## Background
Makers of network switches need a press-fit cage with a light pipe for one QSFP port. It guides a pluggable module onto the board's connector, holds it, screens the panel opening and shows a board LED at the panel. We make port hardware, with moulding, machining, casting, plating, stamping, welding and soldering in house or at regular suppliers.

## Goals
- 500,000 a year.
- Hold the module against a 125 N pull, stop it against 60 N, and refuse it upside down at 60 N.
- Insertion 40 N at most, withdrawal 30 N, without the connector. The module's release slider gives 6 N per latch.
- Earth module and panel to the board, with no contact gap over 4 mm round the mouth.
- Let a heat sink touch the module over 27 x 11 mm.
- Mass 8 g at most.

## Constraints
Lengths run from the module's stop; left and right are seen from the panel.
- Module 18.35 x 8.5 mm, port 18.75 x 8.9. Latch shoulders in both flanks, 29.9 ahead. Keying groove on top, 7.7 right of centre.
- Board holes 1.05 mm. Left row, 9.5 off centre: 34.6, 25.6, 16.6, 7.6 ahead, 3.1 behind. Right row, 9.5 off: 30.1, 21.1, 12.1, 3.1 ahead, 7.6 behind. Rear pair, 10.6 behind: 5.0 left, 2.2 right.
- Board ends 38 ahead. Connector from 4 ahead to 10.4 behind; tracks there need 1 mm of air under the walls.
- Panel 1.5 thick, rear face 42.5 ahead. Cutout 20.0 x 10.15, its top 10.0 above the board; ports 22.75 apart. Light hole 2.1, centred 12.8 above the board.
- LED on the centreline, 16 behind, 1.5 tall.
- The heat sink's clip hooks onto the sides 5.0 and 25.5 ahead. Its fins can be cut to suit.
- Nothing over 16 mm above the board or 20 behind the stop.
- -55 to +105 °C; plastics UL 94 V-0.

# The design

### Half a millimetre to work in

The panel leaves (20.0 − 18.75)/2 = 0.625 mm a side for the cage's wall and its spring contact. Large forces pass through that wall. A 125 N pull puts 62.5 N on each of two latches, and a 60 N push puts 30 N on each of two stops. The pull acts about 5 mm above a pin field 45 mm long, so it also lifts the rear with 125 × 5/45 ≈ 14 N. Yet 6 N must push each latch aside. The wall has to be a strut and a spring at once.

A zinc casting with 0.5 mm walls would leave 0.125 mm for the contacts, and its latches and pins would have to be added. Folded strip gives walls, latches, stops and pins in one piece.

I take hard nickel silver, CuNi18Zn27 R600, 0.25 mm thick. It has a proof stress of 550 MPa and takes solder bare. At 0.4 mm the cage would weigh about 10 g and leave only 0.225 mm for the contacts. At 0.2 mm the latches would buckle, as shown below.

### Closing a box that stands on pins

The roof, both side walls and the rear wall fold from one blank. The rear wall hangs from the roof, and its two flaps lock over lances on the side walls. Each pin lies in the plane of its wall. Its eye is 1.24 mm wide and 0.25 thick, so 1.265 across the corners, and a 1.05 hole squeezes it by about 0.22. Shoulders 2.8 mm wide stop the stroke on the board.

The floor could fold from the right wall in the same blank, which would save welding. But the right-hand pins interrupt that fold, and our tooling cannot fold a whole floor along a broken line. It can fold short lips. So the right wall ends in four lips between the pins, and a separate floor steps under them with four tongues, lapping by 1.5 mm. The tongues clear the board by 0.05 mm. On the left, two windowed flaps snap over lances.

The floor ends 4.1 mm ahead of the stop, clear of the connector. Beside and behind the connector the walls end 1.15 mm above the board, except at the pin shoulders.

### Latches: struts one way, springs the other

Each latch is a tab rooted towards the mouth, 5.9 mm long, slanting 1.0 mm into the port. It tapers from 2.7 to 2.0 mm wide. With the module centred it catches 0.8 mm, and 0.6 mm with the module against the other wall.

End-on, taken as pinned at both ends and 2.0 mm wide, it buckles at π² × 135,000 × 0.0026/5.9² ≈ 100 N, against 62.5 N. In 0.2 mm strip the same sum gives 51 N.

Sideways, a rigid root would ask 3 × 135,000 × 0.0035/5.9³ ≈ 7 N per millimetre, which is too much. The wall round the root gives as well, and I estimate 4.3 N to push the tip flush.

### Stops and key

Two tabs hang from the rear edge of the roof's heat-sink window, each 3.8 mm wide, reaching 1.28 mm below the ceiling. With 30 N spread over its flat face, about 0.9 mm below the roof's mid-plane, each neck sees 27 N·mm. Its skin yields, but the neck folds only at 550 × 3.8 × 0.25²/4 ≈ 33 N·mm. A 2.6 mm tab would fold at 22 N·mm. A rib behind each bend stiffens the roof there. An oblong hole in each side wall lets a gauge reach the stop.

The key is a similar tab, 3.6 mm wide, which runs in the module's groove and blocks a module that is upside down.

### Contact on both faces of the mouth

Fingers cut from the wall itself would be 0.25 mm thick. Pressed flat from a 5 mm radius they would strain 0.25/(2 × 5) = 2.5%, and stay flat. Separate clips of 0.05 mm phosphor bronze strain 0.5%, about the limit of hard bronze.

Six clips fold over the mouth's edge: two on the roof, two on the floor and one on each side. Each has three fingers outside and three inside. Free, they stand 20.8 mm across, so the panel squeezes them 0.4 mm at each side. Their crests lie 43.0 mm ahead of the stop, within the panel's thickness. The lower fingers hang 0.48 mm below the board's face, but they end 2.7 mm ahead of its edge.

### Light over the roof

Acrylic softens at about 100 °C, so the pipe is clear V-0 polycarbonate. Its foot stands 2.1 mm above the board, over the LED. An elbow turns the light into a bar 2.5 x 2.1 mm that runs forward above the roof to a tapered nose.

Held only at the rear, the nose would wave at the end of a 55 mm arm. So two barbed posts snap into the rear wall, and a neck near the nose clicks into a fork cut from the roof. The barbs have 0.1 mm of lengthwise play and the collar about 0.4 mm at the fork. The barbs therefore take a push on the nose first, and the collar backs them up.

### Room for the heat sink

The roof window is 30.6 x 12.4 mm. Eight raised bridges, four on each side wall, take the heat sink's clip. They make the cage 20.25 mm wide there.

### Dies, mould and assembly

At 500,000 cages and three million clips a year, progressive dies suit the shell, floor and clips. They ask for one thickness, reliefs at the ends of bends and forms clear of bends. The clips are nickel plated. The pipe comes from a two-plate mould, which asks for 0.5° of draft on the tall faces and no undercuts. Strip, resin and solder are bought; no finished components are.

The shell is folded round a mandrel. The floor is pushed up until it snaps, then laser welded from below through the tongues and along a short butt at the mouth. The clips slide on and are soldered with tin-bismuth through a hole in each outer leaf. Port, latches and pins are gauged.

The pipe travels loose, because the cage is pressed into the board from above. The pressing tool needs a slot for the fork. The heat sink goes on next, then the pipe.

### Verdict on each target

**Met.** The processes suit the volume. The largest contact gap is about 3.3 mm (limit 4), at the panel's lower corners. The heat-sink opening exceeds 27 x 11 mm. Mass is about 6.5 g (limit 8). The cage stands 14.4 mm above the board (limit 16) and ends 17.8 mm behind the stop (limit 20). Air over the tracks is 1.15 mm between the pin shoulders (least 1). Port, footprint and panel sizes are as given, and neighbouring cages clear each other by 1.95 mm.

**To be tested: holding 125 N.** The latch's knee lies about 0.14 mm off the line of thrust. Bending and compression there add up to some 530 MPa before the tab bows any further, which leaves no sure margin: at 62.5 N of its 100 N it does bow, and the knee passes 550 MPa. The toe must be shortened to bring the knee nearer the line, and the bowing worked out, before release. The module's pocket must keep the tip from sliding. I estimate that the twelve pins hold 150 N.

**To be tested: 60 N on stops and key.** The stops' skin yields under the full push, and a module lying on the floor lengthens their lever to nearly 1 mm, or 29 N·mm against the 33 at which they fold. The set this leaves must be worked out, and the tabs widened if it shifts the stop. I estimate that the key holds 98 N.

**To be tested: hand forces.** Eighteen inner fingers at an estimated 0.55 N each press with 10 N in all, and the two latches with 8.6 N, so friction should stay far below 40 and 30 N. The latches' 4.3 N is inside the 6 N limit, but only as an estimate.

**To be tested: -55 to +105 °C**, above all the pipe's snaps.

**Not yet shown: V-0 and light.** The resin's V-0 listing must cover the pipe's 1.7 mm posts. The light lost between LED and nose has to be measured.

These weak spots stay open:

- **Latch roots.** 4.3 N at the knee, 5.1 mm out, gives a nominal 780 MPa at the root. The tab will take a small set, estimated at 0.05 mm; whether it grows with use must be worked out. Soft strip would lose much of the catch, so temper is checked on delivery.
- **Floor flaps.** Each must spread 0.34 mm to pass its lance. With a rigid root that is about 2% strain, so the flaps may need pressing back. Either the lances become lower or the line gains that step.
- **First left pin.** Only 1.05 mm of wall stands between its relief and the latch window, and it carries the pressing force. Its strength against that force is still to be calculated.
- **Fork.** Bare, it bends under a knock of a few newtons, so it needs packing that shields it.
- **Pipe over the window.** It runs 2.05 mm above the roof, so the heat sink needs a channel along its middle.

design.py (build123d, millimetres) builds the pieces and their assembly, and ends with product, the parts list, where each made piece names the folder of its shop programs. Its other words: bodies: what moves as one, the first standing still; joins: how the copies of a body hold; flexible: thin and springy; order: each copy with the way it comes from, and how far; show: about six seconds of the product at work; stands: false if it is held, hung or bolted down; mounted: what a wall, door or bench holds; part_of: the larger machine; limbs: a latch, tab or flap that bends as part of its piece; yearly: how many are made in a year; spec: the ratings, loads, sizes and flows of such a product; turn: leaves its place by turning.

FILE: design.py
"""Single-port QSFP press-fit cage: a shell, its floor, six EMI clips and a light pipe."""
from math import atan2, degrees, radians, tan

from build123d import *


# Shell and floor. Origin: on the board, under the middle of the mouth; x runs to the rear.
STRIP = "CuNi18Zn27 R600"  # hard nickel silver, proof stress 550 or more: the latches and pins are springs
T, BEND_R = 0.25, 0.25
MID_R = BEND_R + T / 2
CORNER_R, TAB_R, RELIEF_W, RELIEF_L, LAP_GAP = 0.15, 0.5, 0.5, 0.8, 0.02
NECK_RELIEF = MID_R + 0.15  # the stops and the key hang on short necks
PORT_W, PORT_H, HEIGHT = 18.75, 8.9, 9.7  # QSFP port, for a module of 18.35 x 8.5
DATUM = 47.6  # QSFP datum: the module's stop, in line with the connector's posts
SIDES = NEAR, FAR = -1, 1
WALL_Y, ROOF_Z, REAR_X = (PORT_W + T) / 2, HEIGHT - T / 2, DATUM + 10.6  # mid-planes of the sheet
FLOOR_Z, FLAP_Y = ROOF_Z - PORT_H - T, WALL_Y + T + LAP_GAP
PORT_Z, LENGTH, SLEEVE_L = (ROOF_Z + FLOOR_Z) / 2, REAR_X + T / 2, REAR_X - MID_R
FLOOR_L, SKIRT_Z = 43.5, 1.15  # behind the floor the walls clear the board's tracks

# Needle-eye pins on the QSFP footprint, for plated holes of 1.05
PIN_PITCH, REAR_PIN_PITCH = 9.0, 7.2
REAR_PINS_Y = 1.4  # the middle of the rear pair lies off centre, toward the far row
PINS_X = {FAR: [DATUM - 34.6 + n * PIN_PITCH for n in range(4)] + [DATUM + 3.1],
          NEAR: [DATUM - 30.1 + n * PIN_PITCH for n in range(4)] + [DATUM + 7.6]}
PIN_L, PIN_W, PIN_NECK, PIN_TIP = 2.2, 1.24, 0.9, 0.25
EYE_Z, EYE_L, EYE_W = -0.85, 1.35, 0.55
SHOULDER_W, PIN_BAY_W, PIN_BAY_Y = 2.8, 4.0, -4.6

# The floor is not folded from the near wall: its tongues step under lips between the pins, and are welded there
SEAM_Y, TONGUE_Y, TONGUE_X = -7.6, -9.1, 7.7
JOGGLE_Y, JOGGLE_ANGLE = SEAM_Y + 0.15, 30
TONGUES = [(TONGUE_X, PINS_X[NEAR][0] - PIN_BAY_W / 2),  # from and to, along x
           *[(x + PIN_BAY_W / 2, x + PIN_PITCH - PIN_BAY_W / 2) for x in PINS_X[NEAR][:3]]]

# Roof
WINDOW_X, WINDOW_W, WINDOW_R = 17.0, 12.4, 0.5
STOP_X, STOP_SPAN, STOP_DROP = DATUM + T / 2, 10.0, 1.4  # QSFP stop, over both tabs
STOP_W = 3.8
STOP_Y = (STOP_SPAN - STOP_W) / 2
RIB_X, RIB_L, RIB_W, RIB_H = 49.25, 1.1, 0.8, 0.3  # the gussets
KEY_X, KEY_Y, KEY_DROP = 33.0, -7.7, 1.4  # runs in the module's groove, and blocks one that is upside down
KEY_W, KEY_GAP = 3.6, 0.25
FORK_X, FORK_W, FORK_H, FORK_GAP = 7.35, 4.1, 4.7, 0.35
FORK_SEAT, FORK_THROAT, FORK_MOUTH, FORK_R = 1.95, 1.85, 3.2, 0.3  # a light click, within what the prongs spring
PIPE_Z = HEIGHT + 3.1

# Side walls
LATCH_TIP, LATCH_END = DATUM - 29.9, 18.3  # QSFP latch
LATCH_X = 11.6
LATCH_IN, LATCH_TOE = 1.0, 0.8  # the toe meets the module's shoulder squarely
LATCH_Z = {NEAR: 6.2, FAR: 3.8}  # staggered
LATCH_W, LATCH_TAPER, LATCH_GAP = 2.7, 0.35, 0.25
LATCH_ROOT, LATCH_KNEE = LATCH_X + 0.2, LATCH_TIP - LATCH_TOE
CATCHES_X, CATCHES_Z = (22.1, 42.6), (4.9, 7.3)  # for a heat sink's clip
CATCH_L, CATCH_W, CATCH_H = 2.8, 1.1, 0.5  # bridges, open along both sides
SIGHT_Z, SIGHT_L, SIGHT_W = 7.9, 3.0, 2.1  # clear of the roof's bend

# Locks: lances in the walls stand in windows of the flaps
LANCE, LANCE_RISE, LOCK_WINDOW = 1.0, 20, 1.2
LANCE_SHIFT = (LOCK_WINDOW - LANCE) / 2 - LAP_GAP  # the tip lies just short of the window's edge
FLAPS_X, FLAP_W, FLAP_GAP, FLOOR_LOCK_Z = (9.2, 26.5), 3.6, 0.7, 2.6
FLOOR_FLAP_Z = 4.1
FLOOR_NOTCH_X, FLOOR_NOTCH_L, FLOOR_NOTCH_Y = 17.4, 2.2, 8.7
REAR_LOCK_X, REAR_LOCK_Z = 55.3, 3.1
EAR, REAR_FLAP_L, REAR_FLAP_Z = 3.0, 1.6, 8.8
POST_Y, POST_Z, POST_HOLE = 5.95, 7.65, 2.1

# EMI clip, for a QSFP bezel cutout of 20 x 10.15. Origin: in the middle of the wall's front edge; z points out of the cage.
CLIP_T, CLIP_R, FOLD_X = 0.05, 0.15, 0.09  # thin enough to be pressed flat and spring back
FINGERS, FINGER_W, FINGER_GAP = 3, 2.2, 0.5
CLIP_W = FINGERS * (FINGER_W + FINGER_GAP) - FINGER_GAP
CLIP_Y, CLIP_L, SLIT_X = 4.3, 6.85, 0.6
ROOT_X, APEX_X, ARCH_R, ARCH_ANGLE = 1.85, 4.75, 5.0, 21  # a creased root would yield in bronze
TIP_LIFT = 0.2  # the tips stand apart to take the wall's edge; module and bezel press them down
DIMPLE_X, DIMPLE_L, DIMPLE_W, DIMPLE_H = 0.6, 0.8, 0.25, 0.1
CLIP_SLOT_L, CLIP_SLOT_W, SOLDER_L, SOLDER_W = 1.2, 0.5, 0.9, 0.35

# Light pipe. Origin: on the rear wall, midway between the posts.
BAR_W, BAR_H, BAR_R = 2.6, 2.1, 0.4
DRAFT, PARTING_STEP = 0.5, 0.02
LED_X, LEG_L, FOOT_Z = DATUM + 16, 3.6, 2.1
ELBOW_IN, ELBOW_OUT = 2.6, 5.8
NOSE_L, NOSE_D, NOSE_TIP_D, NOSE_CHAMFER = 2.5, 2.2, 1.7, 0.25  # tapers into a bezel hole of 2.1
COLLAR_L, COLLAR_D, NECK_L, NECK_D = 1.0, 2.8, 1.1, 1.9
ARM_W, ARM_H, ARM_R, CROSSBAR_L = 2.5, 2.8, 1.0, 1.9
POST_D, POST_L, POST_PRELOAD = 1.7, T + 0.1, 0.03
BARB, BARB_L, BARB_LEAD, BARB_TIP_D = 0.35, 0.15, 1.1, 0.3  # the arms spread, and the barbs catch inside the rear wall
AXIS_Z, LEG_X, BAR_X = PIPE_Z - POST_Z, LED_X - LEG_L / 2 - LENGTH, FORK_X + NECK_L / 2 - LENGTH

FROM_LEFT, FROM_BELOW = (Align.MIN, Align.CENTER), (Align.CENTER, Align.MIN)


def wall_plane(side, y=WALL_Y):
    return Plane.XZ.offset(-side * y)


def on_wall(side, x, z, along=(1, 0, 0)):
    """A place on the outside of a side wall, looking outward."""
    return Plane((x, side * (WALL_Y + T / 2), z), x_dir=along, z_dir=(0, side, 0))


CATCHES = [on_wall(side, x, z) for side in SIDES for x in CATCHES_X for z in CATCHES_Z]
LANCES = [on_wall(side, REAR_LOCK_X - LANCE_SHIFT, REAR_LOCK_Z, (0, 0, -side)) for side in SIDES]  # tips to the front
LANCES += [on_wall(FAR, x, FLOOR_LOCK_Z + LANCE_SHIFT, (-1, 0, 0)) for x in FLAPS_X]  # tips up
RIBS = [Plane((RIB_X, side * STOP_Y, ROOF_Z - T / 2), x_dir=(1, 0, 0), z_dir=(0, 0, -1)) for side in SIDES]
DIMPLE = Plane((DIMPLE_X, 0, -CLIP_R))


def bent(plane, corners, width, tip_r=0):
    """A strip of the shell's sheet whose mid-plane follows the corners; tip_r rounds its last end."""
    with BuildPart() as strip:
        with BuildSketch(plane):
            with BuildLine():
                FilletPolyline(corners, radius=MID_R)
            trace(line_width=T)
        extrude(amount=width / 2, both=True)
        if tip_r:
            tip = strip.faces().sort_by_distance(plane.from_local_coords(corners[-1]))[0]
            fillet(tip.edges().sort_by(SortBy.LENGTH)[:2], tip_r)
    return strip.part


def pin():
    """A press-fit pin under its shoulder; the origin is on the board."""
    with BuildSketch() as outline:
        with BuildLine():
            FilletPolyline((0, SKIRT_Z), (SHOULDER_W / 2, SKIRT_Z), (SHOULDER_W / 2, 0), (PIN_NECK / 2, 0), radius=(0, CORNER_R))
            ThreePointArc((PIN_NECK / 2, 0), (PIN_W / 2, EYE_Z), (PIN_TIP / 2, -PIN_L))
            Line((PIN_TIP / 2, -PIN_L), (0, -PIN_L))
            mirror(about=Plane.YZ)
        make_face()
        with Locations((0, EYE_Z)):
            SlotOverall(EYE_L, EYE_W, rotation=90, mode=Mode.SUBTRACT)
    return outline.sketch


def fork():
    """The upright tab whose throat clicks over the light pipe's neck."""
    top = HEIGHT + FORK_H
    with BuildPart() as upright:
        add(bent(Plane.XZ, [(FORK_X - RELIEF_L, ROOF_Z), (FORK_X, ROOF_Z), (FORK_X, top)], FORK_W, FORK_R))
        with BuildSketch(Plane.YZ.offset(FORK_X)):
            with Locations((0, PIPE_Z)):
                Circle(FORK_SEAT / 2)
                Rectangle(FORK_THROAT, FORK_H, align=FROM_BELOW)
            with Locations((0, top)):
                Trapezoid(FORK_MOUTH, (FORK_MOUTH - FORK_THROAT) / 2, 45, rotation=180, align=FROM_BELOW)
        extrude(amount=T, both=True, mode=Mode.SUBTRACT)
    return upright.part


def latch(side):
    """A tapered tab that slants into the port: a strut end-on, and sideways a spring, together with the wall round its root."""
    y, toe_y, z = side * WALL_Y, side * (WALL_Y - LATCH_IN), LATCH_Z[side]
    with BuildPart() as tab:
        add(bent(Plane.XY.offset(z), [(LATCH_ROOT - RELIEF_L, y), (LATCH_ROOT, y), (LATCH_KNEE, toe_y), (LATCH_TIP, toe_y)], LATCH_W))
        with BuildSketch(wall_plane(side)):
            with Locations([(0, z + edge * LATCH_W / 2) for edge in SIDES]):
                Polygon((LATCH_ROOT + T, 0), (LATCH_KNEE - T, -LATCH_TAPER), (LATCH_END, -LATCH_TAPER),
                        (LATCH_END, LATCH_TAPER), (LATCH_KNEE - T, LATCH_TAPER), align=None)
        extrude(amount=2 * LATCH_IN, both=True, mode=Mode.SUBTRACT)
    return tab.part


def rear_wall():
    """The rear wall with its two pins, and the flaps that wrap round the side walls."""
    front, middle, height = REAR_LOCK_X - EAR / 2, (SKIRT_Z + REAR_FLAP_Z) / 2, REAR_FLAP_Z - SKIRT_Z
    with BuildPart() as wall:
        add(bent(Plane.XY.offset(middle), [(front, -FLAP_Y), (REAR_X, -FLAP_Y), (REAR_X, FLAP_Y), (front, FLAP_Y)], height))
        with BuildSketch(Plane.XZ) as flap:
            with Locations((LENGTH - REAR_FLAP_L, middle)):
                Rectangle(2 * EAR, height, align=FROM_LEFT)
            with Locations((front, REAR_LOCK_Z)):
                Rectangle(2 * EAR, EAR, align=FROM_LEFT)
            fillet(flap.vertices().group_by(Axis.X)[0], TAB_R)
            fillet(flap.vertices().group_by(Axis.X)[2], CORNER_R)
            with Locations((REAR_LOCK_X, REAR_LOCK_Z)):
                RectangleRounded(LOCK_WINDOW, LOCK_WINDOW, CORNER_R, mode=Mode.SUBTRACT)
        extrude(amount=PORT_W, both=True, mode=Mode.INTERSECT)
        add(bent(Plane.XZ, [(REAR_X - RELIEF_L, ROOF_Z), (REAR_X, ROOF_Z), (REAR_X, PORT_Z)], PORT_W - 2 * RELIEF_W))
        with BuildSketch(Plane.YZ.offset(REAR_X)):
            with Locations((REAR_PINS_Y, 0)), GridLocations(REAR_PIN_PITCH, 0, 2, 1):
                add(pin())
        extrude(amount=T / 2, both=True)
        with BuildSketch(Plane.YZ.offset(REAR_X)):
            with Locations((-POST_Y, POST_Z), (POST_Y, POST_Z)):
                Circle(POST_HOLE / 2)
        extrude(amount=T, both=True, mode=Mode.SUBTRACT)
    return wall.part


def roof_cuts():
    with BuildSketch() as cuts:
        with Locations((WINDOW_X, 0)):  # for a riding heat sink
            RectangleRounded(DATUM - WINDOW_X, WINDOW_W, WINDOW_R, align=FROM_LEFT)
        with Locations((STOP_X, -STOP_Y), (STOP_X, STOP_Y)):
            RectangleRounded(2 * NECK_RELIEF, STOP_W + 2 * RELIEF_W, CORNER_R)
        with Locations((KEY_X, KEY_Y - NECK_RELIEF)):
            RectangleRounded(KEY_W + 2 * KEY_GAP, WINDOW_W / 2, CORNER_R, align=FROM_BELOW)
        with Locations((FORK_X - RELIEF_W, 0)):
            RectangleRounded(FORK_H + RELIEF_W + FORK_GAP, FORK_W + 2 * FORK_GAP, CORNER_R, align=FROM_LEFT)
        with Locations((DIMPLE_X, -CLIP_Y), (DIMPLE_X, CLIP_Y)):
            SlotOverall(CLIP_SLOT_L, CLIP_SLOT_W, rotation=90)
    return cuts.sketch


def lip_cuts():
    with BuildSketch() as cuts:
        with Locations([(x, -WALL_Y) for x in PINS_X[NEAR]]):  # the near pins stand between the lips
            Rectangle(PIN_BAY_W, WALL_Y)
        with Locations((FLOOR_L, -WALL_Y)):
            Rectangle(LENGTH, WALL_Y, align=FROM_LEFT)
    return cuts.sketch


def wall_cuts(side):
    with BuildSketch() as cuts:
        with Locations([(x, 0) for x in PINS_X[side]]):  # reliefs beside the pins
            RectangleRounded(PIN_BAY_W, 2 * SKIRT_Z, 2 * CORNER_R)
        with Locations((PINS_X[side][-2], 0)):
            Rectangle(LENGTH, 2 * SKIRT_Z, align=FROM_LEFT)
        if side == FAR:  # the floor's flaps pass under this wall
            with Locations([(x, 0) for x in FLAPS_X]):
                Rectangle(FLAP_W + 2 * FLAP_GAP, 2 * (FLOOR_Z + MID_R))
        with Locations((LATCH_X, LATCH_Z[side])):
            RectangleRounded(LATCH_END - LATCH_X, LATCH_W + 2 * LATCH_GAP, CORNER_R, align=FROM_LEFT)
        with Locations((DATUM, SIGHT_Z)):  # in line with the stop
            SlotOverall(SIGHT_L, SIGHT_W)
        with Locations((DIMPLE_X, PORT_Z)):
            SlotOverall(CLIP_SLOT_L, CLIP_SLOT_W, rotation=90)
    return cuts.sketch


def folded_shell():
    """The shell as cut and bent: far wall, roof, rear wall, and the near wall with its lips."""
    section = [(WALL_Y, FLOOR_Z - T / 2), (WALL_Y, ROOF_Z), (-WALL_Y, ROOF_Z), (-WALL_Y, FLOOR_Z), (SEAM_Y, FLOOR_Z)]
    stop = [(STOP_X + RELIEF_L, ROOF_Z), (STOP_X, ROOF_Z), (STOP_X, ROOF_Z - STOP_DROP)]
    key = [(KEY_Y - RELIEF_L, ROOF_Z), (KEY_Y, ROOF_Z), (KEY_Y, ROOF_Z - KEY_DROP)]
    with BuildPart() as shell:
        add(bent(Plane.YZ.offset(SLEEVE_L / 2), section, SLEEVE_L))
        extrude(Plane.XY.offset(ROOF_Z) * roof_cuts(), T, both=True, mode=Mode.SUBTRACT)
        extrude(Plane.XY.offset(FLOOR_Z) * lip_cuts(), MID_R, both=True, mode=Mode.SUBTRACT)
        for side in SIDES:
            extrude(wall_plane(side) * wall_cuts(side), T / 2, both=True, mode=Mode.SUBTRACT)
            with BuildSketch(wall_plane(side)):
                with Locations([(x, 0) for x in PINS_X[side]]):
                    add(pin())
            extrude(amount=T / 2, both=True)
            add(latch(side))
            add(bent(wall_plane(side, STOP_Y), stop, STOP_W, TAB_R))
        add(bent(Plane.YZ.offset(KEY_X), key, KEY_W, CORNER_R))
        add(fork())
        add(rear_wall())
    return shell.part


def make_shell():
    with BuildPart() as bridge:
        with BuildSketch(Plane.XZ):
            Trapezoid(CATCH_L, CATCH_H, 45, align=FROM_BELOW)
        extrude(amount=CATCH_W / 2, both=True)
    with BuildPart() as lance:
        with BuildSketch(Plane.YZ):
            Polygon((-LANCE / 2, 0), (LANCE / 2, 0), (LANCE / 2, LANCE * tan(radians(LANCE_RISE))), align=None)
        extrude(amount=LANCE / 2, both=True)
    with BuildPart() as rib:
        with BuildSketch():
            RectangleRounded(RIB_L + 2 * RIB_H, RIB_W + 2 * RIB_H, CORNER_R + RIB_H)
        extrude(amount=RIB_H, taper=45)
    with BuildPart() as shell:
        add(folded_shell())
        for form, places in (bridge, CATCHES), (lance, LANCES), (rib, RIBS):  # each is pushed out from behind
            add([place * form.part for place in places])
            add([place.offset(-T) * form.part for place in places], mode=Mode.SUBTRACT)
    return shell.part


def make_floor():
    """The floor ends short of the connector. Its flaps lock over the far wall's lances, and its tongues lie under the lips."""
    step_y = JOGGLE_Y + T / tan(radians(JOGGLE_ANGLE))
    root_y, far_y = step_y + RELIEF_W, PORT_W / 2 - LAP_GAP
    tongue = [(root_y, FLOOR_Z), (step_y, FLOOR_Z), (JOGGLE_Y, FLOOR_Z - T), (TONGUE_Y, FLOOR_Z - T)]
    flap = [(FLOOR_NOTCH_Y, FLOOR_Z), (FLAP_Y, FLOOR_Z), (FLAP_Y, FLOOR_FLAP_Z)]
    with BuildPart() as floor:
        with BuildSketch(Plane.XY.offset(FLOOR_Z)):
            with Locations((0, SEAM_Y + LAP_GAP)):  # under the clip it butts on the first lip
                Rectangle(FLOOR_L, far_y - SEAM_Y - LAP_GAP, align=Align.MIN)
            with Locations((TONGUE_X - RELIEF_W, root_y)):
                RectangleRounded(FLOOR_L, WALL_Y, CORNER_R, align=(Align.MIN, Align.MAX), mode=Mode.SUBTRACT)
            with Locations([(x, PIN_BAY_Y) for x in PINS_X[NEAR]]):
                RectangleRounded(PIN_BAY_W, WALL_Y, CORNER_R, align=(Align.CENTER, Align.MAX), mode=Mode.SUBTRACT)
            with Locations((FLOOR_NOTCH_X, FLOOR_NOTCH_Y)):
                RectangleRounded(FLOOR_NOTCH_L, WALL_Y, CORNER_R, align=FROM_BELOW, mode=Mode.SUBTRACT)
            with Locations([(x, FLOOR_NOTCH_Y) for x in FLAPS_X]):
                RectangleRounded(FLAP_W + 2 * RELIEF_W, WALL_Y, CORNER_R, align=FROM_BELOW, mode=Mode.SUBTRACT)
            with Locations((DIMPLE_X, -CLIP_Y), (DIMPLE_X, CLIP_Y)):
                SlotOverall(CLIP_SLOT_L, CLIP_SLOT_W, rotation=90, mode=Mode.SUBTRACT)
        extrude(amount=T / 2, both=True)
        add([bent(Plane.YZ.offset((start + end) / 2), tongue, end - start, CORNER_R) for start, end in TONGUES])
        add([bent(Plane.YZ.offset(x), flap, FLAP_W, TAB_R) for x in FLAPS_X])
        with BuildSketch(wall_plane(FAR, FLAP_Y)):
            with Locations([(x, FLOOR_LOCK_Z) for x in FLAPS_X]):
                RectangleRounded(LOCK_WINDOW, LOCK_WINDOW, CORNER_R)
        extrude(amount=T / 2, both=True, mode=Mode.SUBTRACT)
    return floor.part


def folded_clip():
    """A strip folded round the wall's edge, with arched fingers whose tips slide on both faces."""
    band_z = CLIP_R + CLIP_T / 2
    apex = (APEX_X, band_z + (APEX_X - ROOT_X) * tan(radians(ARCH_ANGLE)))
    with BuildPart() as clip:
        with BuildSketch(Plane.XZ):
            with BuildLine():
                FilletPolyline((FOLD_X, band_z), (ROOT_X, band_z), apex, (CLIP_L, (T + CLIP_T) / 2 + TIP_LIFT), radius=ARCH_R)
                mirror(about=Plane.XZ)
                CenterArc((FOLD_X, 0), band_z, 90, 180)
            trace(line_width=CLIP_T)
        extrude(amount=CLIP_W / 2, both=True)
        with BuildSketch():
            with Locations((SLIT_X, 0)), GridLocations(0, FINGER_W + FINGER_GAP, 1, FINGERS - 1):
                SlotOverall(2 * CLIP_L, FINGER_GAP, align=FROM_LEFT)
        extrude(amount=FINGER_W, both=True, mode=Mode.SUBTRACT)
        fillet(clip.edges().filter_by(Axis.Y, reverse=True).group_by(Axis.X)[-1], CORNER_R)
        with BuildSketch(), Locations((DIMPLE_X, 0)):  # solder is fed from outside into the wall's slot
            SlotOverall(SOLDER_L, SOLDER_W, rotation=90)
        extrude(amount=T, mode=Mode.SUBTRACT)
    return clip.part


def make_emi_clip():
    with BuildPart() as dimple:
        with BuildSketch():
            SlotOverall(DIMPLE_L + 2 * DIMPLE_H, DIMPLE_W + 2 * DIMPLE_H, rotation=90)
        extrude(amount=DIMPLE_H, taper=45)
    with BuildPart() as clip:
        add(folded_clip())
        add(DIMPLE * dimple.part)  # it drops into the wall's slot from inside, and closes it
        add(DIMPLE.offset(-CLIP_T) * dimple.part, mode=Mode.SUBTRACT)
    return clip.part

def make_light_pipe():
    top, under, rear = AXIS_Z + BAR_H / 2, AXIS_Z - BAR_H / 2, LEG_X + LEG_L
    collar = BAR_X - NECK_L - COLLAR_L
    tip = collar - NOSE_L
    with BuildPart() as leg:  # down to the board's LED
        with Locations((LEG_X, 0, 0)):
            Box(LEG_L - PARTING_STEP, BAR_W - 2 * PARTING_STEP, POST_Z - FOOT_Z, align=(*FROM_LEFT, Align.MAX))
        draft(leg.faces().filter_by(Axis.Z, reverse=True), -Plane.XY, DRAFT)
        fillet(leg.faces().sort_by(Axis.X)[-1].edges().filter_by(Axis.Y, reverse=True), BAR_R)
    with BuildPart() as pipe:
        # Bar and elbow, drafted upward from the parting
        with Locations((BAR_X, 0, 0)):
            Box(rear - BAR_X, BAR_W, top, align=(*FROM_LEFT, Align.MIN))
        draft(pipe.faces().filter_by(Axis.Y), Plane.XY, DRAFT)
        with BuildSketch(Plane.XZ) as elbow:
            Polygon((BAR_X, under), (LEG_X, under), (LEG_X, 0), (rear, 0), (rear, top), (BAR_X, top), align=None)
            fillet(elbow.vertices().sort_by_distance((rear, top))[0], ELBOW_OUT)
            fillet(elbow.vertices().sort_by_distance((LEG_X, under))[0], ELBOW_IN)
        extrude(amount=BAR_W, both=True, mode=Mode.INTERSECT)
        fillet(pipe.faces().sort_by(Axis.Z)[-1].edges().filter_by(Axis.X), BAR_R)
        add(leg.part)
        # Neck, collar and nose
        with BuildSketch(Plane.XY.offset(AXIS_Z)) as nose:
            Polygon((tip, 0), (collar, 0), (collar, NOSE_D / 2), (tip, NOSE_TIP_D / 2), align=None)
            chamfer(nose.vertices().sort_by_distance((tip, NOSE_TIP_D / 2))[0], NOSE_CHAMFER)
            for x, length, d in (BAR_X - NECK_L, NECK_L, NECK_D), (collar, COLLAR_L, COLLAR_D):
                with Locations((x, 0)):
                    Rectangle(length, d / 2, align=Align.MIN)
        revolve(axis=Axis((0, 0, AXIS_Z), (1, 0, 0)))
        # Bracket and posts
        with BuildSketch() as bracket:
            Rectangle(LEG_X + CROSSBAR_L, 2 * POST_Y + ARM_W, align=FROM_LEFT)
            fillet(bracket.vertices().group_by(Axis.X)[-1], ARM_R)
            Rectangle(LEG_X, 2 * POST_Y - ARM_W, align=FROM_LEFT, mode=Mode.SUBTRACT)
        extrude(amount=ARM_H / 2, both=True)
        for side in SIDES:  # each post presses on the inner edge of its hole
            y = POST_Y - (POST_HOLE - POST_D) / 2 - POST_PRELOAD
            with BuildSketch(Plane.YZ), Locations((side * y, 0)):
                Circle(POST_D / 2)
            extrude(amount=-POST_L)
            with BuildSketch(Plane.YZ.offset(-POST_L)), Locations((side * (y - BARB), 0)):
                Circle(POST_D / 2)
            extrude(amount=-BARB_L)
            with Locations(Plane((-POST_L - BARB_L, side * (y - BARB), 0), z_dir=(-1, 0, 0))):
                Cone(POST_D / 2, BARB_TIP_D / 2, BARB_LEAD, align=(Align.CENTER, Align.CENTER, Align.MIN))
    return pipe.part


BOARD = Pos(0, 0, PIN_L)  # the board's face, with the tips of the pins at z = 0

if __name__ == "__main__":
    clip = make_emi_clip()
    assembly = Compound(children=[
        BOARD * make_shell(),  # Shell-1
        BOARD * make_floor(),  # Floor-1
        *[BOARD * Pos(0, y, z) * Rot(turn, 0, 0) * clip for z, turn in ((ROOF_Z, 0), (FLOOR_Z, 180)) for y in (-CLIP_Y, CLIP_Y)],  # EMI clip
        *[BOARD * Pos(0, side * WALL_Y, PORT_Z) * Rot(-side * 90, 0, 0) * clip for side in SIDES],  # EMI clip
        BOARD * Pos(LENGTH, 0, POST_Z) * make_light_pipe(),  # Light pipe-1
    ])

CLIPS = {f"EMI clip-{n}": "Floor-1" if n in (3, 4) else "Shell-1" for n in range(1, 7)}  # and what each sits on
LATCHES = {"near latch": NEAR, "far latch": FAR}
LATCH_SWING = round(degrees(atan2(LATCH_IN, LATCH_TIP - LATCH_ROOT)), 1)  # until the tips are flush with the walls
LATCH_BOX = LATCH_IN + (T + LAP_GAP) / 2

product = {
    "name": "QSFP press-fit cage with light pipe",
    "yearly": 500000,
    "part_of": "network switch",
    "stands": False,
    "mounted": ["Shell-1"],  # by its twelve pins, pressed into the switch's board
    "pieces": {
        "Shell": {"folder": "shell", "material": "nickel silver", "finish": "bare, nickel-coloured"},
        "Floor": {"folder": "floor", "material": "nickel silver", "finish": "bare, nickel-coloured"},
        "EMI clip": {"folder": "emi_clip", "material": "phosphor bronze", "finish": "nickel", "flexible": True},
        "Light pipe": {"folder": "light_pipe", "material": "PC V0", "finish": "clear"},
    },
    "bodies": {"cage": ["Shell-1"]},
    "joins": [["Floor-1", "Shell-1", "weld"],  # by laser from below, through the four tongues and along the butt at the mouth
              ["Floor-1", "Shell-1", "snap"],  # the flaps over their lances
              *[[clip, wall, "solder"] for clip, wall in CLIPS.items()],  # tin-bismuth, in the slots
              ["Light pipe-1", "Shell-1", "snap"]],  # the barbs in the rear wall, and the neck in the fork
    "limbs": [{"name": name, "of": "Shell-1",
               "box": [[LATCH_X, side * (WALL_Y - LATCH_IN) - LATCH_BOX, LATCH_Z[side] - (LATCH_W + LATCH_GAP) / 2],
                       [LATCH_TIP + LATCH_GAP, side * (WALL_Y - LATCH_IN) + LATCH_BOX, LATCH_Z[side] + (LATCH_W + LATCH_GAP) / 2]],
               "at": [LATCH_ROOT, side * WALL_Y, LATCH_Z[side]], "axis": [0, 0, side], "range": [0, LATCH_SWING]}
              for name, side in LATCHES.items()],
    "order": [
        {"put": ["Shell-1"]},
        {"put": ["Floor-1"], "from": [0, 0, -1], "travel": 8},
        {"put": list(CLIPS), "from": [-1, 0, 0], "travel": 10},
        {"put": ["Light pipe-1"], "path": [[3, 0, 0], [3, 0, 20]],  # posts first, with the nose raised
         "turn": {"at": [LENGTH, 0, PIN_L + POST_Z - ARM_H / 2], "axis": [0, 1, 0], "angle": 4}},
    ],
    "show": [
        {"move": dict.fromkeys(LATCHES, LATCH_SWING), "seconds": 1.5},  # a module slides in
        {"move": dict.fromkeys(LATCHES, 0), "seconds": 1.5},  # and is latched
        {"move": dict.fromkeys(LATCHES, LATCH_SWING), "seconds": 1.5},  # its slider frees it
        {"move": dict.fromkeys(LATCHES, 0), "seconds": 1.5},
    ],
    "spec": {"mates": [["Shell-1", "QSFP cage"]], "size": [65.5, 20.8, 16.6], "grams": 6.5,
             # QSFP ratings: 125 N of pull on the two latches, 60 N of push on the two stops
             "loads": [*[{"on": "Shell-1", "newtons": 125 / 2, "way": [-1, 0, 0],
                          "at": [LATCH_TIP, side * (WALL_Y - LATCH_IN), PIN_L + LATCH_Z[side]]} for side in SIDES],
                       *[{"on": "Shell-1", "newtons": 60 / 2, "way": [1, 0, 0],
                          "at": [DATUM, side * STOP_Y, PIN_L + ROOF_Z - STOP_DROP / 2]} for side in SIDES]]},
}
